**Background**

A regional education authority equips technical colleges where students build, fly and repair small aircraft. It is tendering for a folding frame kit for a six-rotor, first-person-view aircraft: 1,500 kits a year. The colleges already own the motors, speed controllers, flight controllers, cameras and battery packs.

**Goals**

- Motors stand 300 mm apart across the longest diagonals and drive 127 mm propellers. Neighbouring tips clear by at least 10 mm, and 25 mm stays free on each side of the forward camera's axis.
- Folded, without propellers, the frame fits a locker box of 340 × 250 × 80 mm. Folding leaves no loose parts.
- It carries 0.5 kg of equipment and 4 N of thrust at each motor. At that thrust no rotor axis tilts by more than 2°.
- An open arm holds against a 20 N sideways push at the motor.
- The camera's mount and the protection over the electronics each bear a 20 N knock. Each foot bears 50 N sideways.
- The kit distributes power at 11.1 V to six speed controllers, 10 A each in full-throttle bursts. A short in one branch must not stop the others.
- The pilot can tell head from tail in flight.
- One hex key serves for folding and for opening the frame. Students can replace an arm with hand tools.

**Constraints**

- Motors: M2 screws at crossed spacings of 16 and 12 mm, or M3 on a 16 mm circle.
- Flight controller: M3 on a 30.5 mm square.
- Camera: 32 × 32 mm board, M2 on a 28 mm square, M12 lens.
- Battery: 105 × 35 × 25 mm, held by 20 mm straps, with an XT60 plug.
- Bare frame: at most 180 g.
- Flown and stored dry, 0 to 40 °C.
- Price: at most €60 a kit.

The designer's answer:

## What the arms and decks must carry

Six motors give 6 × 4 = 24 N. With 0.5 kg of equipment and a frame of about 0.16 kg, the craft weighs 0.66 × 9.81 = 6.5 N, so thrust is 3.7 times weight. The longest arm measures 106 mm from fold to motor, so its root takes 4 × 106 = 424 N·mm. Sideways, 20 N at the same place asks the lock for 2.1 N·m.

## A hexagon stretched for the camera

| Choice | Taken | Weighed | Why it loses |
|---|---|---|---|
| Motor layout | head pair 188 mm apart, tail pair 140 mm | regular hexagon, 150 mm sides | 75 − 63.5 = 11.5 mm free beside the camera axis; 25 is asked |
| Storage | six folding arms | fixed arms | 317 × 276 mm does not fit 340 × 250 |
| Arm thickness | 5 mm | 3 mm | the same solid section bends (5/3)³ = 4.6 times as much |
| Arm material | phenolic laminate | carbon-epoxy | about seven times stiffer, but the sheet costs far more |
| Power | the lower deck is the power board | separate board and harness | one more board to mount, and more mass |
| Arm lock | clamp screw | sprung pin | six more small mechanisms to make and fit |

The long diagonals come to 299.8 mm; the middle motors stand 292 mm apart. The closest propellers are the tail pair, with 139.6 − 127 = 12.6 mm between tips.

The head and tail arms fold 30° and the middle ones 55° rearward. The folded frame measures 224 × 303 × 69 mm.

## Folds that lock by friction

Each arm root lies flat between the decks and turns on a 4.4 mm bush. The bush's end stands 0.05 mm above the arm, so the pivot screw pulls the upper deck onto the bush and not onto the arm.

A second M2.5 screw, 18.5 mm from the pivot, runs through a curved slot in the root into a press nut in the lower deck. At 0.35 N·m it clamps with 0.35 / (0.2 × 0.0025) = 700 N. Two faces at a friction of 0.2 hold 2 × 0.2 × 700 × 18.5 = 5,200 N·mm, or 5.2 N·m. That is 49 N at a middle motor, before the drag of the screw's locking patch. For 20 N the clamp needs 2,120 / (2 × 0.2 × 18.5) = 286 N, or 0.14 N·m, so the patch may take 0.2 N·m at most; its drag has to be measured.

Half a turn back frees the arm, and the screw stays in its nut. A conical spring washer keeps the clamp on as the laminate settles. The slot's ends are the stops, 0.05 mm from the screw. All six lock screws stand outside the top plate's edge, where a straight 1.5 mm key reaches them.

## Arms thick at the root and thin at the tip

The arms stay 5 mm thick where bending is greatest. The windows between the root and the tip's recess have a 1.5 mm wall at the top and open out at 45° below it, which removes mass without a deep channel. Under the tip a recess leaves a 1.5 mm web and sinks the heads of the motor screws. I estimate 1.6° of tilt at 4 N for the middle arm, still to be tested.

## The lower deck as wiring

At 4 N a motor takes about 110 W: 10 A at 11.1 V, or 60 A for six. Hover needs 1.08 N per rotor, so about (1.08/4)^1.5 × 60 = 8.4 A. An XT60 socket, good for 30 A steady and 60 A peak, sits under the nose with its mouth forward.

Each speed controller's pair of solder holes has a 15 A fuse, and the two auxiliary pairs have 3 A fuses. There is no main fuse, because it would stop all six rotors at once.

The board is 1.6 mm thick. The press nuts' shanks are 1.53 mm long, so the arms lie on the board and not on steel.

The kit holds no cables. Controller leads are tied to the arms through the windows, with slack left at the fold.

## Battery below, camera in front

The pack hangs under the lower deck on 2 mm rubber pads, which grip it and hold it off the board. Legs 30 mm high leave 30 − 2 − 25 = 3 mm under it for the straps.

The camera plate stands upright through the upper deck, and the front posts' screws clamp its two ears. One of the uprights beside the lens may take a 20 N knock alone, and at the screw hole its ear keeps 4.9 mm of width. In 1.5 mm sheet the ear would see 20 × 29.2 / (4.9 × 1.5² / 6) = 318 MPa, against a yield of about 190 MPa, and bend. The plate is therefore cut from 2.5 mm sheet. The knock then acts 29.7 mm above the middle of the ear, which sees 20 × 29.7 / (4.9 × 2.5² / 6) = 116 MPa.

The thicker sheet adds some 2 g and is bent round 3.5 mm. The upper deck's notches clear that bend and leave 2.35 mm of laminate behind each front post's screw hole. Whether the deck bears the knock there has to be tested.

The top plate stands 28 mm above the upper deck, 1 mm clear of the camera plate. It is white, with a horned head and a pointed tail. The board carries white lamps at the head and red ones at the tail.

## Pieces at 1,500 kits a year

| Piece | Count | Material | Process and what it asks |
|---|---|---|---|
| End arms, two hands | 2 + 2 | phenolic laminate, 5 mm | routed, roots milled to suit the bushes; window points take a 1.5 mm cutter |
| Middle arms, two hands | 1 + 1 | phenolic laminate, 5 mm | as above |
| Upper deck | 1 | phenolic laminate, 1.5 mm | routed |
| Wing plate (top) | 1 | phenolic laminate, 1.5 mm | routed, painted; vein points take a 1 mm cutter |
| Lower deck | 1 | FR4, 1.6 mm | etched, drilled, routed |
| Camera plate | 1 | aluminium 5052-H32, 2.5 mm | laser-cut, bent; reliefs beside the ears, whose holes are drilled after bending |
| Post | 5 | aluminium 6061-T6 | turned, tapped at both ends |
| Pivot bush | 6 | aluminium 7075-T6 | turned in one set-up, hard anodised |
| Leg | 4 | PA6-GF30 | injection moulded; 1° draft, even walls |
| Battery pad | 4 | EPDM | die cut |

Routing needs no tooling for the two arm outlines. The 6,000 legs share one shape, which justifies a simple mould. The outlines can also be cut from carbon-epoxy, and the wing plate from G10, if a college accepts the price.

Bought parts are the board's fuses, lamps and resistors, the socket, eight press nuts, two 5 mm tail spacers, six spring washers, four thread-forming leg screws and 24 M2.5 button screws. The button screws all take one 1.5 mm key.

## Assembly, and changing an arm

1. Press nuts and bushes into the lower deck from below, solder the socket and stick on the pads.
2. Screw on the legs from above, then drop the arms over their bushes.
3. Separately, fit the camera plate, posts and flight controller to the upper deck.
4. Lay the upper deck on the bushes. Fit the pivot screws, then the lock screws, then the tail spacers and their screws.
5. Open the arms to their stops, tighten the locks and screw on the wing plate.

To change an arm, a student takes off the wing plate (5 screws), removes 14 deck screws and lifts the upper deck. That is slow, and is the price of holding all six roots between two plain plates. The flight controller is screwed to the upper deck alone, through its long slots, and lifts off with it, so that the 1.5 mm key opens the frame. Its M3 button heads take 1.65 mm of the 5.05 mm between the decks. They reach 15.25 + 2.85 = 18.1 mm from the middle, and the middle arms' roots stay 40 − 18.5 × cos 32° − 3.6 = 20.7 mm away. The instructions ask for 60 mm of slack in each lead between the upper deck and the rest of the craft, folded away under the wing plate. The deck then rises 60 mm with the leads on, and the arms come off their 5 mm bushes.

## Check against the brief

| Target | Verdict |
|---|---|
| 300 mm diagonals | met, 299.8 mm |
| Tip gap 10 mm; 25 mm beside camera axis | met, 12.6 and 30.6 mm |
| Box 340 × 250 × 80 mm, no loose parts | met, 303 × 224 × 69 mm |
| 0.5 kg of equipment, 4 N per motor | to be tested |
| Tilt 2° | to be tested; estimate 1.6° |
| 20 N sideways at an open arm | lock holds 49 N by calculation, less the patch's drag; friction and drag to be tested |
| 20 N knocks | camera plate holds by calculation, at 116 MPa with the whole knock on one upright; upper deck at the plate's ears and wing plate to be tested |
| 50 N on a foot | to be tested; estimate 57 MPa, about half the nylon's strength; the leg screw, 2.5 mm from the leg's edge, sees 50 × 30 / 2.5 = 600 N, and its pull-out load has to be found too |
| Power, separate branches | socket over its peak at full throttle with the auxiliary branches on; separate branches to be tested |
| Head told from tail | to be tested in flight |
| One key; arm replaceable | folding and arm change met; opening with one key to be tested with the flight controller's leads on; the frame's own screws share one key, except the legs' T8 |
| Equipment interfaces | met: M2 motor slots at 16 and 12 mm, M3 holes on 16 mm; controller slots for 30.5 mm; camera holes on 28 mm, 21 mm gap for the lens; 38 mm free for the 35 mm pack, 21 mm strap slots, XT60 |
| 180 g | the pieces add up to an estimated 162 g; to be weighed |
| Dry use, 0 to 40 °C | to be tested; the laminate is left bare on this basis |
| €60 | not costed, with quotes for 1,500 kits still to be asked for; served by phenolic sheet, routing without tooling and the deck that doubles as wiring |

Weak spots, which I accept unless they are marked open:

- A middle arm breaks at an estimated 26 N upward at the motor, so a crash or a careless hand can snap it. Carbon arms would bear several times more.
- Full throttle takes the socket to its 60 A peak, with nothing left for the auxiliary branches. With those on it is overloaded, which is open: the buyer has yet to say whether a larger plug or a throttle cap that keeps the total to 60 A is allowed. Bursts must be short. A long one can overheat the socket, so the instructions state the longest safe burst and have a throttle alarm set to it on the transmitter. A heating test has to give that time: 60 A for the motors with the auxiliary branches on, in air at 40 °C, until the socket reaches its maker's temperature limit.
- Laminate thicker than nominal uses up the 0.05 mm play, and the fold then drags. Stock sheet varies by more than that, and so does the board under the arms, so this is open too: the arm roots must be milled to lie 0.05 mm below the ends of the bushes.
- The front feet stand little more than 10 mm ahead of the frame's middle, so the bare frame tips forward easily.
- The camera has no tilt.

The release waits for the costing, the weighing, the weak spots marked open and every open test above, these two first:

- lifting the upper deck with the flight controller's leads on
- the heating test, which sets the throttle alarm

design.py (build123d, millimetres) builds the pieces and their assembly, and ends with product, the parts list, where each made piece names the folder of its shop programs. Its other words: bodies: what moves as one, the first standing still; joins: how the copies of a body hold; joints: a tree, each at 0 in the pose drawn; after: joints that move first; holds_by: the pair that keeps a setting, or hand, or load; stops: copies that meet at the end of a range; order: each copy with the way it comes from, and how far; show: about six seconds of the product at work; comes_out: pulls right out; carries: the load of its use; yearly: how many are made in a year; spec: the ratings, loads, sizes and flows of such a product; tools: tool points with their payload; tolerances: datums, sizes and fits that matter, by piece.

FILE: design.py
"""LS-300 Cicada: folding six-arm frame kit. The head points to +y."""
import math

from build123d import *


# ---- Heights
LEG_H = 30
LOWER_T = 1.6  # over the mask where there is no copper: under nuts, bushes and arms
ARM_T = 5
END_PLAY = 0.05  # a pivot bush stands so far above its arm, so that the pivot screw doesn't clamp the fold
SHEET_T = 1.5  # upper deck and wing plate
POST_L = 28
Z_ARM = LEG_H + LOWER_T
Z_UPPER = Z_ARM + ARM_T + END_PLAY
Z_POST = Z_UPPER + SHEET_T
Z_WING = Z_POST + POST_L

# ---- Holes. All screws of the frame are M2.5.
THREAD, THREAD_PITCH, THREAD_CORE = 2.5, 0.45, 2.05
SCREW_FREE = 2.7
SCREW_WIDE = 2.9  # where a screw must find a thread in another plate
M3_CLOSE = 3.1  # motor holes
M3_FREE = 3.2
M2_FREE = 2.2
NUT_HOLE = 4.25  # takes the 4.68 knurl of a KF2-M2.5 broaching nut
DRIVER_HOLE = 3.5  # passes a driver to the screws of posts and legs, whose heads lie between the decks

# ---- Outlines run anticlockwise. (x, y, r) is a corner rounded to r; (x, y, r, ROUND) runs round a circle about x, y.
ROUND = "round"

# ---- Arms: the pivot is the origin and the motor lies on +x
WEB_T = 1.5  # under the motor, and the wall of each window, below which it opens out at 45 degrees
RIM_W = 1.5  # round the motor pad
PAD_R = 12.5
PAD_BORE = 8
MOTOR_LONG, MOTOR_SHORT = 16, 12  # M2 screw spacings of 1806 and 2204 motors
MOTOR_PCD = 16  # M3 holes between the slots
LOCK_R = 18.5  # pivot to lock screw
LOCK_RIM = 3.6  # slot's centre line to the edge of the root
HUB_R = 5
PIVOT_BORE, PIVOT_LEAD = 4.5, 0.3  # chamfered below
TIP_R = 0.8  # the points of the windows take a 1.5 mm cutter
POCKET_R = 3.5


def polar(r, angle, about=(0, 0)):
    return about[0] + r * math.cos(math.radians(angle)), about[1] + r * math.sin(math.radians(angle))


END_ARM = dict(
    length=93,
    lock=142.5,  # angle of the lock screw when the arm is open
    fold=30,  # turn of the lock screw along its slot
    slots=135,  # angle of the long motor slots
    hollow_edge=[(31, 9.5, 38), (72, -3.7, 120)],
    back_edge=[(75, 12.5, 110), (26.5, 27.5, 14)],
    pocket_from=60,  # the arm is solid up to here
    root_window=[(-5.5, -0.5, 1.5), (-3, 5.5, 1.5), (-9.5, 11.3, 1.5), (-14, 7, 10), (-15, 1.5, 1.5)],  # between the decks
    windows=[
        [(61.5, 12.6, TIP_R, ROUND), (64.7, 5.7, 1.5), (78.3, 1.6, TIP_R, ROUND), (69.5, 10, 35)],
        [(41.2, 18.2, TIP_R, ROUND), (43.7, 11.9, 1.5), (56.8, 8.9, TIP_R, ROUND), (49.3, 16.2, 30)],
        [(22.5, 12.8, TIP_R, ROUND), (30, 14.3, 20), (37, 14.8, TIP_R, ROUND), (31, 24, 4.5)],
        [(-0.5, 15.8, TIP_R, ROUND), (10, 7.5, 2.5), (17.5, 20.2, TIP_R, ROUND)],
    ],
)
MID_ARM = dict(
    length=106,
    lock=94,
    fold=55,
    slots=16,
    hollow_edge=[(36, 9.8, 40), (84, -2.7, 120)],
    back_edge=[(88, 12, 110), (27, 28.3, 45), (3, 26, 6)],
    pocket_from=73,
    root_window=[(-5.5, 2, 1.5), (-2.5, 5.3, 2), (3, 5.3, 1.5), (3, 14.7, 1.5), (-7.5, 14.7, 12), (-13, 7.5, 1.5)],
    windows=[
        [(74.4, 9.6, TIP_R, ROUND), (77, 3.7, 1.5), (91.5, -0.2, TIP_R, ROUND), (83, 7.3, 35)],
        [(53.4, 15.3, TIP_R, ROUND), (55.8, 9.2, 1.5), (70.3, 6, TIP_R, ROUND), (64, 13.3, 25)],
        [(38, 13.3, TIP_R, ROUND), (49.2, 11.8, TIP_R, ROUND), (47.5, 18.2, 4), (38.3, 20.5, 2)],
    ],
)
# Pivot and heading of the left arms
HEAD_PIVOT, HEAD_ANGLE = (-37.5, 51), 127.5
MID_PIVOT, MID_ANGLE = (-40, -4), 181
TAIL_PIVOT, TAIL_ANGLE = (-30.5, -42), 245

# ---- Posts, pivot bushes, tail spacers and nuts
POST_D = 4.5
POST_THREAD, POST_DRILLED = 6.5, 8.5
POST_EDGE = 0.2
HEAD_POSTS = [(-20.5, 62), (-31.5, 26)]
TAIL_POST = (0, -86)
TAIL_SCREW = (-23.5, -80)
SPACER_D = 5
NUT_D, NUT_H, NUT_SHANK, NUT_TEETH = 5.56, 1.5, 1.53, 18  # KF2-M2.5
WASHER_D, WASHER_T = 6, 0.5  # DIN 6796 conical spring washer of a lock screw: 0.7 high when free, and pressed flat here
BUSH_D = PIVOT_BORE - 0.1  # the journal; its coat takes up a quarter of the play
BUSH_HOLE, BUSH_SEAT_D, BUSH_SEAT_L = 4.6, 4.68, 1.4  # the knurled seat is pressed into the lower deck from below
BUSH_FLANGE_D, BUSH_FLANGE_T, BUSH_LEAD = 6, 1, 0.3
BUSH_L = Z_UPPER - LEG_H

# ---- Screws of the left legs
HEAD_LEG, TAIL_LEG = (-27.5, 18.5), (-27, -69)

# ---- Decks: the left half, from the head to the tail
UPPER_NOSE = [(-8, 62.5, 4), (-13, 59, 5), (-19, 66.5, 4), (-25.5, 64, 5)]
LOWER_NOSE = [(-14, 53, 5), (-26, 56.5, 3), (-27, 64.5, 1.5)]  # open under the front posts' screws
DECK_SIDE = [(-35, 67.5, 12), (-38.6, 77.8, 0.9, ROUND), (-41.7, 71.5, 14), (-38.5, 61, 9), (-44, 52, 12), (-43, 33, 8), (-39, 25.5, 2),
             (-44, 19, 8), (-47, -10, 22), (-39.6, -22.5, 18), (-34.8, -42, 60), (-33.8, -72, 36)]
UPPER_TAIL = [(-25.5, -85, 16), (-11, -92, 40)]
UPPER_TIP = (0, -94.5, 15)
LOWER_TAIL = [(-27, -83.7, 13), (-19.8, -86.3, 0.8, ROUND), (-19, -74, 6), (-13.5, -67, 6), (-13.5, -30.5, 3)]  # open between two prongs
FC_PITCH = 30.5  # flight controller: M3 on a 30.5 square
FC_Y = -10  # the front strap passes between its screws
# Slots of the upper deck: x, y of the middle, length, width, angle
UPPER_SLOTS = [(-FC_PITCH / 2, -2.5, 51, M3_FREE, 90), (-16, -53, 31, 3, 90), (-21, -13, 24, 2.5, 90), (-26, -11.5, 17, 3, 90),
               (TAIL_LEG[0], -59.5, 23, DRIVER_HOLE, 90),  # ends over the tail leg's screw
               (-22.5, 43, 8, 4, 90), (-22.5, 31, 7, 3.5, 90), (-15, 33.5, 8, 3, 90)]
CROSS_SLOT = (0, -32, 23, 2.5, 0)
TAIL_SLOT = [(-18, -73.5, 2, ROUND), (-16.8, -86, 17), (-6.5, -88.7, 2.2, ROUND), (-14, -82.5, 13)]
# Three windows over the tail, like the rings of an abdomen: y of the front, length, half width at the front and at the back
RINGS = [(-36.5, 13.5, 8, 6.2), (-53.5, 13.5, 8, 6), (-70, 12.2, 8, 4)]
RING_EAR = 6
# The middle window is split in three by a Y-shaped brace
BRACE_FRONT = [(-12, 23, 2), (-12, 3, 2)]
BRACE_FORK = (0, -8.5, 1.5)
BRACE_SIDE = [(-12, -1, 1.2), (-12, -27.5, 1.5), (-5.5, -27.5, 1.5), (-1.5, -12.5, 3)]
# Window of the lower deck: y of the middle, width, length, corner
LOWER_WINDOW = (2.5, 24, 42, 3)
# The opening for the camera's board, which also lets an iron reach the battery socket's pins, and its two notches for the camera plate's ears
CAMERA_OPENING = [(-17, 55.8, 1), (-17, 58.3, 1), (-27, 58.3, 1), (-27, 51.3, 1), (-17, 51.3, 1), (-17, 39.5, 1), (-10.5, 39.5, 2), (-10.5, 27.5, 3)]
STRAP_SLOTS = [(-21.5, FC_Y, 21, 3, 90), (-20, -53.5, 21, 3, 90)]  # 20 mm battery straps
# The pack, 35 wide, lies on four rubber pads, which are thicker than a button head is high. Behind the socket no other part or solder joint stands within PACK_FREE of the middle.
GRIP_X, GRIP_W, GRIP_L, GRIP_T, GRIP_R = -16, 4.5, 20, 2, 1
PACK_FREE = 19

# XT60PW-M battery socket, under the nose with its mouth forward
SOCKET_Y = 35  # of its pins
XT60_PITCH, XT60_PIN, XT60_HOLE = 7.2, 2.5, 2.7
XT60_W, XT60_H, XT60_BACK, XT60_FRONT = 15.5, 8.2, 2.15, 16.35
XT60_TAB_X, XT60_TAB_Y = 6.75, 6
# Solder holes of the lower deck, in pairs beside the pack and clear of the arms: middle of the pair, angle from minus to plus
ESC_PADS, ESC_PITCH, ESC_HOLE = [((-21.5, 47.5), 270), ((-31.5, -14.5), 90), ((-26.3, -14.5), 90)], 4.8, 1.4  # head, middle, tail
AUX_PADS, AUX_PITCH, AUX_HOLE = [((-PACK_FREE - 2, -38), 90)], 3.6, 0.9  # 5 V regulator and video transmitter

# ---- Wing plate: the left half, from the head to the tail
WING_NOSE = (0, 64.5, 40)
WING_SIDE = [(-21, 67, 5), (-27.5, 64.3, 3), (-40, 69.5, 0.7, ROUND), (-33.3, 55.3, 1), (-39.8, 42.5, 1), (-34.7, 32, 3), (-36.3, 25, 3), (-32, 21, 4),
             (-40, -6.5, 1), (-31.6, -25, 60), (-26, -60, 70), (-14, -80.5, 40)]
SHEET_TIP = (0, -91.5, 7)
VEIN_R = 0.55  # the points of the veins take a 1 mm cutter
VEINS = [
    [(-28.3, 55.5, VEIN_R, ROUND), (-34.3, 43.5, 2), (-32.7, 38, VEIN_R, ROUND), (-31.9, 44, 3)],
    [(-24.8, 47, VEIN_R, ROUND), (-30.2, 35.5, 2), (-29, 31, VEIN_R, ROUND), (-28.1, 35.5, 3)],
    [(-21.4, 37, VEIN_R, ROUND), (-27.8, 23.5, 2), (-26.2, 17.3, VEIN_R, ROUND), (-25.2, 24, 3)],
    [(-11, -15, VEIN_R, ROUND), (-15.3, -26.5, VEIN_R, ROUND), (-11.5, -23.5, -0.3, ROUND), (-3.4, -65, VEIN_R, ROUND)],
    [(-12, -42.3, VEIN_R, ROUND), (-14, -50, VEIN_R, ROUND), (-11.6, -49.7, -0.3, ROUND), (-3.7, -77.5, VEIN_R, ROUND)],
]

# ---- Camera plate, for a 32 x 32 board camera with M2 holes on a 28 square and an M12 lens. The origin is on the lens's axis, in the plate's back.
CAMERA_Y, CAMERA_Z = 52, Z_ARM + 17  # a driver reaches the lower holes between the decks
CAMERA_PITCH, CAMERA_W, CAMERA_T = 28, 33, 2.5  # so thick that one ear alone bears a knock
LENS_GAP = 21  # open at the top, so that the camera drops in with its lens on
EAR_IN, EAR_OUT, EAR_END = 18, 26.5, 3.2  # two ears are clamped under the upper deck by the front posts' screws
EAR_IN_R, EAR_OUT_R = 1.5, 6
EAR_BEND_R, EAR_ANGLE = 3.5, 90
SHOULDER_OUT, SHOULDER_IN = 3.5, 10  # above the bend
EAR_BEND_Y = Z_UPPER + EAR_BEND_R - CAMERA_Z  # where the bend begins
EAR_X, EAR_SCREW = HEAD_POSTS[0][0], HEAD_POSTS[0][1] - CAMERA_Y - CAMERA_T - EAR_BEND_R  # from the end of the bend

# ---- Legs: the screw is the origin, the top lies at z = 0 and the toe points to +x
LEG_W = 5
LEG_SIDE = [(-8, 1, 0), (8.5, -LEG_H, 1), (14.3, -LEG_H, 0.8), (14.3, -27.3, 0.8), (12, -26, 2), (3.2, 1, 0)]  # cut off square at z = 0
LEG_RECESSES = [[(-5, -1.5, 0.7), (-2, -7.1, 0.7), (-2, -1.5, 0.7)],  # behind the screw, for even walls
                [(0, -10.7, 0.7), (9.6, -27.2, 0.7, ROUND), (3.3, -7, 0.7, ROUND), (2.6, -10.7, 1)]]  # before and below it
LEG_WEB, LEG_ROOT_R = 1.8, 0.5
LEG_LEAD = 0.3  # chamfer of peg and pilot
LEG_DRAFT = 1
LEG_PILOT, LEG_PILOT_L, LEG_SCREW_HOLE = 2.1, 9.2, 2.7  # for a 2.5 thread-forming screw
PEG_X, PEG_D, PEG_H = -5, 3, 1.4  # stands in a 3.2 hole and keeps the leg from turning
LEFT_LEGS = [(HEAD_LEG, 228), (TAIL_LEG, 270)]  # screw and heading


# ---- Outlines
def both_sides(points):
    """Places on the left, and their twins on the right."""
    return [(side * p[0], *p[1:]) for p in points for side in (1, -1)]


def both_ways(places):
    """Places with a heading on the left, and their twins on the right."""
    return [twin for (x, y), angle in places for twin in (((x, y), angle), ((-x, y), 180 - angle))]


def mirrored(nodes):
    return [(-x, *rest) for x, *rest in reversed(nodes)]


def outline(nodes):
    """A face of straight lines and tangent arcs through a list of corners and circles."""
    centres = [Vector(*n[:2]) for n in nodes]
    radii = [n[2] if ROUND in n else 0 for n in nodes]
    runs = []  # the straight from each node to the next: start, end, direction
    for a, b, ra, rb in zip(centres, centres[1:] + centres[:1], radii, radii[1:] + radii[:1]):
        lean = math.asin(max(-1, min(1, round((ra - rb) / (b - a).length, 12))))
        way = (b - a).normalized().rotate(Axis.Z, math.degrees(lean))
        out = Vector(way.Y, -way.X)
        runs.append((a + out * ra, b + out * rb, way))
    bends = []  # the arc at each node: start, end, direction at the start
    for node, (_, arrive, way_in), (leave, _, way_out) in zip(nodes, runs[-1:] + runs, runs):
        back = 0 if ROUND in node else node[2] * math.tan(math.radians(way_in.get_angle(way_out)) / 2)
        bends.append((arrive - way_in * back, leave + way_out * back, way_in))
    edges = []
    for node, (start, end, way), (onward, _, way_on) in zip(nodes, bends, bends[1:] + bends[:1]):
        if (onward - end).dot(way_on) < -1e-5:
            raise ValueError(f"the radii after {node} overlap")
        if (end - start).length > 1e-5:
            edges.append(Edge.make_tangent_arc(start, way, end))
        if (onward - end).length > 1e-5:
            edges.append(Edge.make_line(end, onward))
    return Face(Wire(edges))


def slot(x, y, length, width, angle):
    ends = [polar(way * (length - width) / 2, angle, (x, y)) for way in (1, -1)]
    return outline([(*end, width / 2, ROUND) for end in ends])


# ---- Arms
def arm_outline(arm):
    slot_end = polar(LOCK_R, arm["lock"] + arm["fold"])
    return outline([(0, 0, HUB_R, ROUND), *arm["hollow_edge"], (arm["length"], 0, PAD_R, ROUND), *arm["back_edge"],
                    (0, 0, LOCK_R + LOCK_RIM, ROUND), (*slot_end, LOCK_RIM, ROUND)])


def arm_pocket(arm):
    """The recess under the tip, where the arm bends least. It sinks the heads of the motor's screws."""
    with BuildSketch() as pocket:
        add(arm_outline(arm))
        offset(amount=-RIM_W - POCKET_R)
        split(bisect_by=Plane.YZ.offset(arm["pocket_from"] + POCKET_R), keep=Keep.TOP)
        offset(amount=POCKET_R)
    return pocket.face()


def window_relief(window):
    """A window's edge on the underside."""
    with BuildSketch() as relief:
        add(outline(window))
        offset(amount=ARM_T - WEB_T)
    return relief.face()


def motor_cross(arm):
    with BuildSketch() as cross:
        with Locations((arm["length"], 0)):
            Circle(PAD_BORE / 2)
            SlotCenterToCenter(MOTOR_LONG, M2_FREE, rotation=arm["slots"])
            SlotCenterToCenter(MOTOR_SHORT, M2_FREE, rotation=arm["slots"] + 90)
    return cross.face()


def motor_holes(arm):
    return [polar(MOTOR_PCD / 2, arm["slots"] + 45 + 90 * k, (arm["length"], 0)) for k in range(4)]


def lock_slot(arm):
    """Its two ends are the stops of the fold."""
    short = math.degrees((SCREW_WIDE - THREAD - 0.1) / 2 / LOCK_R)  # the slot is wide for the screw, but no longer than its travel
    with BuildSketch() as curved:
        with BuildLine(mode=Mode.PRIVATE):
            path = CenterArc((0, 0), LOCK_R, arm["lock"] + short, arm["fold"] - 2 * short)
        SlotArc(path, SCREW_WIDE)
    return curved.face()


def make_arm(arm, other_hand):
    with BuildPart() as piece:
        extrude(arm_outline(arm), ARM_T, dir=(0, 0, 1))
        extrude(arm_pocket(arm), ARM_T - WEB_T, dir=(0, 0, 1), mode=Mode.SUBTRACT)
        for window in arm["windows"][1:]:  # the outermost lies in the recess
            extrude(window_relief(window), ARM_T - WEB_T, dir=(0, 0, 1), taper=45, mode=Mode.SUBTRACT)
        for opening in (*map(outline, (*arm["windows"], arm["root_window"])), motor_cross(arm), lock_slot(arm)):
            extrude(opening, ARM_T, dir=(0, 0, 1), mode=Mode.SUBTRACT)
        with Locations(*motor_holes(arm)):
            Hole(M3_CLOSE / 2)
        with Locations(Rot(180, 0, 0)):
            CounterSinkHole(PIVOT_BORE / 2, PIVOT_BORE / 2 + PIVOT_LEAD, counter_sink_angle=90)
        if other_hand:
            mirror(about=Plane.XZ, mode=Mode.REPLACE)
    return piece.part


def make_end_arm_a():
    """Head left and tail right."""
    return make_arm(END_ARM, False)


def make_end_arm_b():
    """Head right and tail left."""
    return make_arm(END_ARM, True)


def make_middle_arm_right():
    return make_arm(MID_ARM, False)


def make_middle_arm_left():
    return make_arm(MID_ARM, True)


# ---- Screw places
PIVOTS = both_sides([HEAD_PIVOT, MID_PIVOT, TAIL_PIVOT])
LOCKS = both_sides([polar(LOCK_R, HEAD_ANGLE + END_ARM["lock"], HEAD_PIVOT), polar(LOCK_R, MID_ANGLE - MID_ARM["lock"], MID_PIVOT),
                    polar(LOCK_R, TAIL_ANGLE - END_ARM["lock"], TAIL_PIVOT)])
TAIL_SCREWS = both_sides([TAIL_SCREW])
NUTS = LOCKS + TAIL_SCREWS
POSTS = both_sides(HEAD_POSTS) + [TAIL_POST]
LEGS = both_ways(LEFT_LEGS)
SOLDER_PAIRS = [(*place, pitch, hole) for pads, pitch, hole in ((ESC_PADS, ESC_PITCH, ESC_HOLE), (AUX_PADS, AUX_PITCH, AUX_HOLE))
                for place in both_ways(pads)]
GRIPS = both_sides([(GRIP_X, y) for _, y, *_ in STRAP_SLOTS])
FC_HOLES = both_sides([(-FC_PITCH / 2, FC_Y + way * FC_PITCH / 2) for way in (1, -1)])


# ---- Flat plates
def make_plate(edge, openings, holes, thickness):
    """holes: the places of each diameter."""
    with BuildPart() as plate:
        extrude(edge, thickness, dir=(0, 0, 1))
        for opening in openings:
            extrude(opening, thickness, dir=(0, 0, 1), mode=Mode.SUBTRACT)
        for diameter, places in holes.items():
            with Locations(*places):
                Hole(diameter / 2)
    return plate.part


def middle_window(y, width, length, corner):
    left = [(-width / 2, y + length / 2, corner), (-width / 2, y - length / 2, corner)]
    return outline(left + mirrored(left))


def ring_window(front, length, wide, narrow):
    left = [(-wide, front - 1, 1.2), (-wide, front - RING_EAR, 1.2), (-wide + 1.7, front - RING_EAR - 1.5, 1), (-narrow, front - length, 2)]
    return outline([(0, front, 25), *left, *mirrored(left)])


def upper_deck_shape():
    left = UPPER_NOSE + DECK_SIDE + UPPER_TAIL
    openings = [*(slot(*s) for s in (*both_sides(UPPER_SLOTS), CROSS_SLOT)), *(ring_window(*ring) for ring in RINGS),
                outline([*BRACE_FRONT, BRACE_FORK, *mirrored(BRACE_FRONT)]), outline(CAMERA_OPENING + mirrored(CAMERA_OPENING)),
                *(outline(nodes) for half in (BRACE_SIDE, TAIL_SLOT) for nodes in (half, mirrored(half)))]
    return outline([*left, UPPER_TIP, *mirrored(left)]), openings, {SCREW_FREE: POSTS, SCREW_WIDE: PIVOTS + NUTS, DRIVER_HOLE: both_sides([HEAD_LEG])}


def make_upper_deck():
    return make_plate(*upper_deck_shape(), SHEET_T)


def lower_deck_shape():
    left = LOWER_NOSE + DECK_SIDE + LOWER_TAIL
    openings = [middle_window(*LOWER_WINDOW), *(slot(*s) for s in both_sides(STRAP_SLOTS))]
    pegs = [polar(PEG_X, angle, at) for at, angle in LEGS]
    holes = {NUT_HOLE: NUTS, BUSH_HOLE: PIVOTS, M3_FREE: FC_HOLES + pegs, LEG_SCREW_HOLE: [at for at, _ in LEGS],
             DRIVER_HOLE: both_sides(HEAD_POSTS[1:])}
    return outline(left + mirrored(left)), openings, holes


def make_lower_deck():
    """The power distribution board."""
    edge, openings, holes = lower_deck_shape()
    for at, angle, pitch, hole in SOLDER_PAIRS:
        holes.setdefault(hole, []).extend(polar(way * pitch / 2, angle, at) for way in (1, -1))
    holes.setdefault(XT60_HOLE, []).extend(both_sides([(-XT60_PITCH / 2, SOCKET_Y)]))
    tabs = [slot(*s) for s in both_sides([(-XT60_TAB_X, SOCKET_Y + XT60_TAB_Y, 1.7, 0.6, 90)])]
    return make_plate(edge, openings + tabs, holes, LOWER_T)


def wing_plate_shape():
    veins = [outline(nodes) for vein in VEINS for nodes in (vein, mirrored(vein))]
    return outline([WING_NOSE, *WING_SIDE, SHEET_TIP, *mirrored(WING_SIDE)]), veins, {SCREW_FREE: POSTS}


def make_wing_plate():
    return make_plate(*wing_plate_shape(), SHEET_T)


def make_battery_pad():
    with BuildPart() as pad:
        with BuildSketch():
            RectangleRounded(GRIP_W, GRIP_L, GRIP_R)
        extrude(amount=GRIP_T)
    return pad.part


# ---- Camera plate
CAMERA_HOLES = both_sides([(-CAMERA_PITCH / 2, way * CAMERA_PITCH / 2) for way in (1, -1)])


def camera_face(ear):
    """The flat outline, with ears that reach so far beyond the start of their bend. A round relief parts each from the middle."""
    half, relief = CAMERA_W / 2, (EAR_IN - CAMERA_W / 2) / 2
    left = [(-LENS_GAP / 2, -LENS_GAP / 2, 4), (-LENS_GAP / 2, half, 1.5), (-half, half, 1.5),
            (-half, EAR_BEND_Y + SHOULDER_IN, 3), (-EAR_OUT, EAR_BEND_Y + SHOULDER_OUT, 2),
            (-EAR_OUT, EAR_BEND_Y - ear, EAR_OUT_R if ear else 0), (-EAR_IN, EAR_BEND_Y - ear, EAR_IN_R if ear else 0),
            (-half - relief, EAR_BEND_Y + relief, -relief, ROUND), (-half, -half, 1.5)]
    return outline(left + mirrored(left))


def make_camera_plate():
    bend = Axis((0, EAR_BEND_Y, CAMERA_T + EAR_BEND_R), (-1, 0, 0))
    ear_plane = Plane(Location((0, EAR_BEND_Y, CAMERA_T + EAR_BEND_R), (-EAR_ANGLE, 0, 0))).offset(-CAMERA_T - EAR_BEND_R)
    ear_nodes = [(-EAR_IN, 0, 0), (-EAR_OUT, 0, 0), (-EAR_OUT, -EAR_SCREW - EAR_END, EAR_OUT_R), (-EAR_IN, -EAR_SCREW - EAR_END, EAR_IN_R)]
    with BuildPart() as plate:
        extrude(camera_face(0), CAMERA_T, dir=(0, 0, 1))
        with Locations(*CAMERA_HOLES):
            Hole(M2_FREE / 2)
        with BuildSketch(Plane.XZ.offset(-EAR_BEND_Y)):
            with Locations(*both_sides([(-(EAR_IN + EAR_OUT) / 2, CAMERA_T / 2)])):
                Rectangle(EAR_OUT - EAR_IN, CAMERA_T)
        revolve(axis=bend, revolution_arc=EAR_ANGLE)
        with BuildSketch(ear_plane):
            add([outline(ear_nodes), outline(mirrored(ear_nodes))])
            with Locations(*both_sides([(EAR_X, -EAR_SCREW)])):
                Circle(SCREW_WIDE / 2, mode=Mode.SUBTRACT)
        extrude(amount=CAMERA_T)
    return plate.part


# ---- Post, pivot bush and leg
def make_post():
    with BuildPart() as post:
        Cylinder(POST_D / 2, POST_L, align=(Align.CENTER, Align.CENTER, Align.MIN))
        chamfer(post.edges().filter_by(GeomType.CIRCLE), POST_EDGE)
        point = THREAD_CORE / 2 / math.tan(math.radians(59))
        with BuildSketch(Plane.XZ) as bore:
            Polygon((0, 0), (THREAD / 2, 0), (THREAD / 2, POST_THREAD), (THREAD_CORE / 2, POST_THREAD), (THREAD_CORE / 2, POST_DRILLED),
                    (0, POST_DRILLED + point), align=None)
        revolve(bore.sketch, Axis.Z, mode=Mode.SUBTRACT)
        with Locations(Location((0, 0, POST_L), (180, 0, 0))):
            add(revolve(bore.sketch, Axis.Z, mode=Mode.PRIVATE), mode=Mode.SUBTRACT)
    return post.part


def make_pivot_bush():
    """Tapped through. Its flange bears under the lower deck at z = 0, and the upper deck is screwed down on its end."""
    journal, seat = BUSH_D / 2, BUSH_SEAT_D / 2
    with BuildPart() as bush:
        with BuildSketch(Plane.XZ):
            Polygon((THREAD / 2, -BUSH_FLANGE_T), (BUSH_FLANGE_D / 2, -BUSH_FLANGE_T), (BUSH_FLANGE_D / 2, 0), (seat, 0), (seat, BUSH_SEAT_L),
                    (journal, BUSH_SEAT_L + seat - journal), (journal, BUSH_L - BUSH_LEAD), (journal - BUSH_LEAD, BUSH_L), (THREAD / 2, BUSH_L), align=None)
        revolve(axis=Axis.Z)
    return bush.part


def make_leg_blank():
    """The leg without its screw hole. It parts on y = 0."""
    with BuildPart() as leg:
        side = Plane.XZ * outline(LEG_SIDE)
        extrude(side, LEG_W / 2, taper=LEG_DRAFT)
        split(bisect_by=Plane.XY, keep=Keep.BOTTOM)
        for recess in LEG_RECESSES:
            extrude(Plane.XZ.offset(LEG_W / 2) * outline(recess), -(LEG_W - LEG_WEB) / 2, taper=LEG_DRAFT, mode=Mode.SUBTRACT)
        fillet(leg.edges().filter_by_position(Axis.Y, -LEG_WEB / 2 - 0.01, -LEG_WEB / 2 + 0.01).filter_by(Plane.XZ), LEG_ROOT_R)
        mirror(about=Plane.XZ)
        with Locations((PEG_X, 0, 0)):
            Cylinder(PEG_D / 2, PEG_H, align=(Align.CENTER, Align.CENTER, Align.MIN))
        chamfer(leg.edges().sort_by(Axis.Z)[-1], LEG_LEAD)
    return leg.part


def make_leg():
    with BuildPart() as leg:
        add(make_leg_blank())
        CounterSinkHole(LEG_PILOT / 2, LEG_PILOT / 2 + LEG_LEAD, LEG_PILOT_L, 90)
    return leg.part


# ---- Bought parts
def make_button_screw(length):
    """ISO 7380 M2.5."""
    with BuildPart() as screw:
        with BuildSketch(Plane.XZ):
            with BuildLine():
                Polyline((0.95, 1.4), (0, 1.4), (0, -length), (0.95, -length), (THREAD / 2, 0.3 - length), (THREAD / 2, 0), (2.35, 0), (2.35, 0.2))
                RadiusArc((2.35, 0.2), (0.95, 1.4), -2.7)
            make_face()
        revolve(axis=Axis.Z)
        with BuildSketch(Plane.XY.offset(1.4)):
            RegularPolygon(0.75, 6, major_radius=False)
        extrude(amount=-1, mode=Mode.SUBTRACT)
    return screw.part


def make_tapping_screw():
    """Pan head, 2.5 x 10, with a T8 recess."""
    with BuildPart() as screw:
        with BuildSketch(Plane.XZ):
            Polygon((0, -10), (0.25, -10), (1.25, -8), (1.25, 0), (2.4, 0), (2.4, 1.2), (1.65, 2.1), (0, 2.1), align=None)
        revolve(axis=Axis.Z)
        with BuildSketch(Plane.XY.offset(2.1)):
            Circle(1.2)
            with PolarLocations(1.3, 6):
                Circle(0.43, mode=Mode.SUBTRACT)
        extrude(amount=-1.2, mode=Mode.SUBTRACT)
    return screw.part


def make_press_nut():
    """KF2-M2.5 broaching nut: its body stands on z = 0, and its knurled shank points down."""
    tip, root = NUT_HOLE / 2 + 0.04, NUT_HOLE / 2 - 0.05  # the teeth cut on into the board, to 4.68 across
    with BuildPart() as nut:
        Cylinder(NUT_D / 2, NUT_H, align=(Align.CENTER, Align.CENTER, Align.MIN))
        with BuildSketch():
            Polygon(*(polar(root if k % 2 else tip, 180 * k / NUT_TEETH) for k in range(2 * NUT_TEETH)), align=None)
        extrude(amount=-NUT_SHANK)
        Hole(THREAD / 2)
    return nut.part


def make_lock_washer():
    with BuildPart() as washer:
        Cylinder(WASHER_D / 2, WASHER_T, align=(Align.CENTER, Align.CENTER, Align.MIN))
        Hole(SCREW_FREE / 2)
    return washer.part


def make_spacer():
    with BuildPart() as spacer:
        Cylinder(SPACER_D / 2, ARM_T, align=(Align.CENTER, Align.CENTER, Align.MIN))
        chamfer(spacer.edges().filter_by(GeomType.CIRCLE), 0.2)
        Hole(SCREW_FREE / 2)
    return spacer.part


def make_battery_socket():
    """XT60PW-M, hanging from the board's underside at z = 0. Its two cut corners key the plug."""
    half, middle = XT60_W / 2, -XT60_H / 2
    with BuildPart() as socket:
        with BuildSketch(Plane.XZ.offset(-XT60_BACK)) as section:
            Polygon((-half, 0), (-half, -XT60_H), (half - 2.5, -XT60_H), (half, 2.5 - XT60_H), (half, -2.5), (half - 2.5, 0), align=None)
        extrude(amount=XT60_BACK - XT60_FRONT)
        mouth = Pos(0, XT60_FRONT - XT60_BACK) * offset(section.face().located(Plane.XZ.offset(-XT60_BACK).location), -0.8, mode=Mode.PRIVATE)
        extrude(mouth, 8, dir=(0, -1, 0), mode=Mode.SUBTRACT)
        with BuildSketch(Plane.XZ.offset(1.85)):
            with Locations(*both_sides([(-XT60_PITCH / 2, middle)])):
                Circle(3.5 / 2)
        extrude(amount=-XT60_FRONT)
        with Locations(*both_sides([(-XT60_PITCH / 2, 0, middle)])):
            Cylinder(XT60_PIN / 2, LOWER_T + 0.8 - middle, align=(Align.CENTER, Align.CENTER, Align.MIN))
        with Locations(*both_sides([(-XT60_TAB_X, XT60_TAB_Y, -2.5)])):
            Box(0.4, 1.2, LOWER_T + 2.5, align=(Align.CENTER, Align.CENTER, Align.MIN))
    return socket.part


def left_arm(pivot, angle):
    return Location((*pivot, Z_ARM), angle)


def right_arm(pivot, angle):
    return Location((-pivot[0], pivot[1], Z_ARM), 180 - angle)


if __name__ == "__main__":
    arm_a, arm_b, post, leg = make_end_arm_a(), make_end_arm_b(), make_post(), make_leg()
    long_screw, camera_screw, short_screw = make_button_screw(10), make_button_screw(8), make_button_screw(6)
    leg_screw, nut, washer, spacer = make_tapping_screw(), make_press_nut(), make_lock_washer(), make_spacer()
    bush, pad, flip = make_pivot_bush(), make_battery_pad(), Rot(180, 0, 0)
    assembly = Compound(children=[
        Pos(0, 0, LEG_H) * make_lower_deck(),  # Lower deck-1
        Pos(0, 0, Z_UPPER) * make_upper_deck(),  # Upper deck-1
        Pos(0, 0, Z_WING) * make_wing_plate(),  # Wing plate-1
        Pos(0, CAMERA_Y, CAMERA_Z) * Rot(90, 180, 0) * make_camera_plate(),  # Camera plate-1
        Pos(0, SOCKET_Y, LEG_H) * make_battery_socket(),  # Battery socket-1
        left_arm(HEAD_PIVOT, HEAD_ANGLE) * arm_a,  # End arm A-1
        right_arm(TAIL_PIVOT, TAIL_ANGLE) * arm_a,  # End arm A-2
        right_arm(HEAD_PIVOT, HEAD_ANGLE) * arm_b,  # End arm B-1
        left_arm(TAIL_PIVOT, TAIL_ANGLE) * arm_b,  # End arm B-2
        left_arm(MID_PIVOT, MID_ANGLE) * make_middle_arm_left(),  # Middle arm left-1
        right_arm(MID_PIVOT, MID_ANGLE) * make_middle_arm_right(),  # Middle arm right-1
        *[Pos(*at, Z_POST) * post for at in POSTS],  # Post
        *[Location((*at, LEG_H), angle) * leg for at, angle in LEGS],  # Leg
        *[Pos(*at, Z_ARM) * leg_screw for at, _ in LEGS],  # Leg screw
        *[Pos(*at, LEG_H - GRIP_T) * pad for at in GRIPS],  # Battery pad
        *[Pos(*at, LEG_H) * bush for at in PIVOTS],  # Pivot bush
        *[Pos(*at, LEG_H) * flip * nut for at in NUTS],  # Press nut
        *[Pos(*at, Z_ARM) * spacer for at in TAIL_SCREWS],  # Tail spacer
        *[Pos(*at, Z_POST) * short_screw for at in PIVOTS],  # Pivot screw
        *[Pos(*at, Z_POST) * washer for at in LOCKS],  # Lock washer
        *[Pos(*at, Z_POST + WASHER_T) * long_screw for at in LOCKS],  # Deck screw
        *[Pos(*at, Z_POST) * long_screw for at in TAIL_SCREWS],  # Deck screw
        *[Pos(*at, Z_UPPER - CAMERA_T) * flip * camera_screw for at in POSTS[:2]],  # Camera screw
        *[Pos(*at, Z_UPPER) * flip * short_screw for at in POSTS[2:]],  # Post screw
        *[Pos(*at, Z_WING + SHEET_T) * short_screw for at in POSTS],  # Post screw
    ])


def copies(name, last, first=1):
    return [f"{name}-{k}" for k in range(first, last + 1)]


# Each fold, in the order of PIVOTS and LOCKS: name, copy, sense of the fold about +z, arm, place
FOLDS = [("head left", "End arm A-1", -1, END_ARM, left_arm(HEAD_PIVOT, HEAD_ANGLE)),
         ("head right", "End arm B-1", 1, END_ARM, right_arm(HEAD_PIVOT, HEAD_ANGLE)),
         ("middle left", "Middle arm left-1", 1, MID_ARM, left_arm(MID_PIVOT, MID_ANGLE)),
         ("middle right", "Middle arm right-1", -1, MID_ARM, right_arm(MID_PIVOT, MID_ANGLE)),
         ("tail left", "End arm B-2", 1, END_ARM, left_arm(TAIL_PIVOT, TAIL_ANGLE)),
         ("tail right", "End arm A-2", -1, END_ARM, right_arm(TAIL_PIVOT, TAIL_ANGLE))]
LOCK_SCREWS, LOCK_WASHERS = copies("Deck screw", len(LOCKS)), copies("Lock washer", len(LOCKS))
# The spring washer keeps the clamp on as the laminate settles. Half a turn back unloads it and frees the arm; seven turns take the screw out of its nut.
LOCK_EASED, LOCK_OUT = 180, 7 * 360
CARBON, GLASS = "3K twill carbon-epoxy sheet", "G10 glass-epoxy sheet"
LAMINATE = "phenolic laminate"
PAYLOAD_KG = 0.5  # the buyer's drives, radio, camera and pack; an estimate
THRUST = 4  # newtons of one 2204 motor with a 5 inch propeller
PACK_VOLTS = 11.1
ESC_AMPS = 10  # that motor takes 110 W at full throttle
UP, DOWN = [0, 0, 1], [0, 0, -1]

# The kit is sold without motors, controllers, camera, battery or leads, so it has no drives and no cables.
# Its one rail is the lower deck's: three-cell pack, 11.1 V, 8.4 A in hover and 60 A in bursts of full throttle. It runs from the keyed
# socket J1 through the 15 A fuses F1 to F6 to the six speed controllers' pads J2 to J7 (10 A each), and through the 3 A fuses F7 and F8
# to the 5 V regulator's pads J8 and the video transmitter's pads J9. Four lamps hang, through 1k each, behind the fuses of J2, J3, J8 and J9.
product = {
    "name": "LS-300 Cicada folding hexacopter frame",
    "yearly": 1500,
    "pieces": {
        "Lower deck": {"folder": "lower_deck", "material": "FR4", "finish": "#141414 plastic"},  # black solder mask
        "Upper deck": {"folder": "upper_deck", "material": LAMINATE, "finish": "#1c1a1a plastic"},
        "Wing plate": {"folder": "wing_plate", "material": LAMINATE, "finish": "#fafafa paint"},
        "Camera plate": {"folder": "camera_plate", "material": "aluminium 5052-H32", "finish": "black anodise"},
        "End arm A": {"folder": "end_arm_a", "material": LAMINATE, "finish": "#3a383a plastic"},
        "End arm B": {"folder": "end_arm_b", "material": LAMINATE, "finish": "#3a383a plastic"},
        "Middle arm left": {"folder": "middle_arm_left", "material": LAMINATE, "finish": "#3a383a plastic"},
        "Middle arm right": {"folder": "middle_arm_right", "material": LAMINATE, "finish": "#3a383a plastic"},
        "Post": {"folder": "post", "material": "aluminium 6061-T6", "finish": "black anodise"},
        "Pivot bush": {"folder": "pivot_bush", "material": "aluminium 7075-T6", "finish": "black anodise"},
        "Battery pad": {"folder": "battery_pad", "material": "rubber EPDM", "finish": "black rubber"},
        "Leg": {"folder": "leg", "material": "PA6-GF30", "finish": "black plastic"},
        "Battery socket": {"bought": "XT60PW-M battery socket, 2 poles, 30 A steady, 60 A peak", "material": "PA6", "finish": "black plastic", "grams": 4},  # its contacts are gilt brass
        "Leg screw": {"bought": "TAPPING 2.5x10 with T8 recess", "finish": "blackened steel"},
        "Press nut": {"bought": "KF2-M2.5 knurled broaching nut for circuit boards", "material": "steel", "finish": "zinc steel", "grams": 0.35,
                      "threads": [{"male": False, "d": THREAD, "pitch": THREAD_PITCH, "from": [0, 0, NUT_H], "to": [0, 0, -NUT_SHANK]}]},
        "Tail spacer": {"bought": "aluminium round spacer M2.5 x 5, plain, outside 5", "material": "aluminium", "finish": "black anodise", "grams": 0.19},
        "Lock washer": {"bought": "conical spring washer DIN 6796 for M2.5, 2.7 x 6 x 0.5", "material": "steel", "finish": "blackened steel", "grams": 0.09},  # comes captive on its screw
        "Deck screw": {"bought": "ISO7380 M2.5x10 with polyamide locking patch", "finish": "blackened steel"},
        "Camera screw": {"bought": "ISO7380 M2.5x8 with polyamide locking patch", "finish": "blackened steel"},
        "Pivot screw": {"bought": "ISO7380 M2.5x6 with polyamide locking patch", "finish": "blackened steel"},
        "Post screw": {"bought": "ISO7380 M2.5x6 with polyamide locking patch", "finish": "blackened steel"},
    },
    "bodies": {"frame": ["Lower deck-1"], **{f"{name} arm": [copy] for name, copy, *_ in FOLDS},
               **{f"{name} lock screw": pair for (name, *_), *pair in zip(FOLDS, LOCK_SCREWS, LOCK_WASHERS)}},
    "joins": [["Battery socket-1", "Lower deck-1", "solder"],
              *([copy, "Lower deck-1", "press"] for copy in copies("Press nut", len(NUTS)) + copies("Pivot bush", len(PIVOTS))),
              *([pad, "Lower deck-1", "glue"] for pad in copies("Battery pad", len(GRIPS)))],  # self-adhesive
    # All six lock screws stand outside the wing plate's edge, where a straight driver reaches them.
    "joints": [
        *({"name": f"{name} fold", "type": "hinge", "on": "frame", "moves": f"{name} arm", "at": list(place.position), "axis": [0, 0, sense],
           "range": [0, arm["fold"]], "after": {f"{name} lock": LOCK_EASED}, "holds_by": ["Upper deck-1", copy]} for name, copy, sense, arm, place in FOLDS),
        *({"name": f"{name} lock", "type": "screw", "pitch": THREAD_PITCH, "on": "frame", "moves": f"{name} lock screw", "at": [*at, Z_POST], "axis": UP,
           "range": [0, LOCK_OUT], "comes_out": True} for (name, *_), at in zip(FOLDS, LOCKS))],
    "stops": [{"joint": f"{name} fold", "at": end, "between": [copy, screw]}
              for (name, copy, _, arm, _), screw in zip(FOLDS, LOCK_SCREWS) for end in (0, arm["fold"])],
    "order": [
        {"put": ["Lower deck-1"]},
        {"put": copies("Press nut", len(NUTS)), "from": DOWN, "travel": 10},
        {"put": copies("Pivot bush", len(PIVOTS)), "from": DOWN, "travel": 12},
        {"put": ["Battery socket-1"], "from": DOWN, "travel": 10},
        {"put": copies("Battery pad", len(GRIPS)), "from": DOWN, "travel": 10},
        {"put": copies("Leg", len(LEGS)), "from": DOWN, "travel": 10},
        {"put": copies("Leg screw", len(LEGS)), "from": UP, "travel": 15},
        {"put": [copy for _, copy, *_ in FOLDS], "from": UP, "travel": 15},  # each stays on its bush
        {"group": "upper deck", "steps": [
            {"put": ["Upper deck-1"]},
            {"put": ["Camera plate-1"], "from": DOWN, "travel": 40},
            {"put": copies("Post", len(POSTS)), "from": UP, "travel": 10},
            {"put": copies("Camera screw", 2) + copies("Post screw", len(POSTS) - 2), "from": DOWN, "travel": 12}]},
        {"put": ["@upper deck"], "from": UP, "travel": 20},
        {"put": copies("Pivot screw", len(PIVOTS)), "from": UP, "travel": 45},
        {"group": "lock screws", "steps": [{"put": LOCK_SCREWS}, {"put": LOCK_WASHERS, "from": DOWN, "travel": 12}]},
        {"put": ["@lock screws"], "from": UP, "travel": 45},
        {"put": copies("Tail spacer", len(TAIL_SCREWS)), "from": [0, -1, 0], "travel": 20},  # slid in between the decks
        {"put": copies("Deck screw", len(NUTS), len(LOCKS) + 1), "from": UP, "travel": 45},
        {"put": ["Wing plate-1"], "from": UP, "travel": 15},
        {"put": copies("Post screw", 2 * len(POSTS) - 2, len(POSTS) - 1), "from": UP, "travel": 12},
    ],
    "show": [
        {"move": {f"{name} lock": LOCK_EASED for name, *_ in FOLDS}, "seconds": 0.5},
        {"move": {f"{name} fold": arm["fold"] for name, _, _, arm, _ in FOLDS if arm is END_ARM}, "seconds": 1.3},
        {"move": {f"{name} fold": arm["fold"] for name, _, _, arm, _ in FOLDS if arm is MID_ARM}, "seconds": 1.3},
        {"move": {f"{name} fold": 0 for name, _, _, arm, _ in FOLDS if arm is MID_ARM}, "seconds": 1.3},
        {"move": {f"{name} fold": 0 for name, _, _, arm, _ in FOLDS if arm is END_ARM}, "seconds": 1.3},
        {"move": {f"{name} lock": 0 for name, *_ in FOLDS}, "seconds": 0.5},
    ],
    "tools": [{"on": "Lower deck-1", "at": [0, FC_Y, LEG_H], "payload_kg": PAYLOAD_KG}],
    # The lower deck is no thinner at the nuts than their shanks are long, so that the arms lie on the deck and not on the steel
    "tolerances": {"Lower deck": {"datums": [[*polar(NUT_D, 270, LOCKS[0]), 0]],
                                  "features": [{"at": [*polar(NUT_D, 270, LOCKS[0]), LOWER_T], "place": round(LOWER_T - NUT_SHANK, 2)}]}},
    "carries": [{"on": ["Lower deck-1"], "newtons": round(PAYLOAD_KG * 9.81, 1)}],
    "spec": {
        "grams": 162, "volts": PACK_VOLTS,
        "loads": [{"on": copy, "newtons": THRUST, "way": UP, "at": list((place * Pos(arm["length"], PAD_R - RIM_W / 2, ARM_T)).position)}
                  for _, copy, _, arm, place in FOLDS],
        "mates": [["Lower deck-1", f"holes {FC_PITCH}"], ["Camera plate-1", f"holes {CAMERA_PITCH}"], ["End arm A-1", f"PCD {MOTOR_PCD}"]],
    },
}
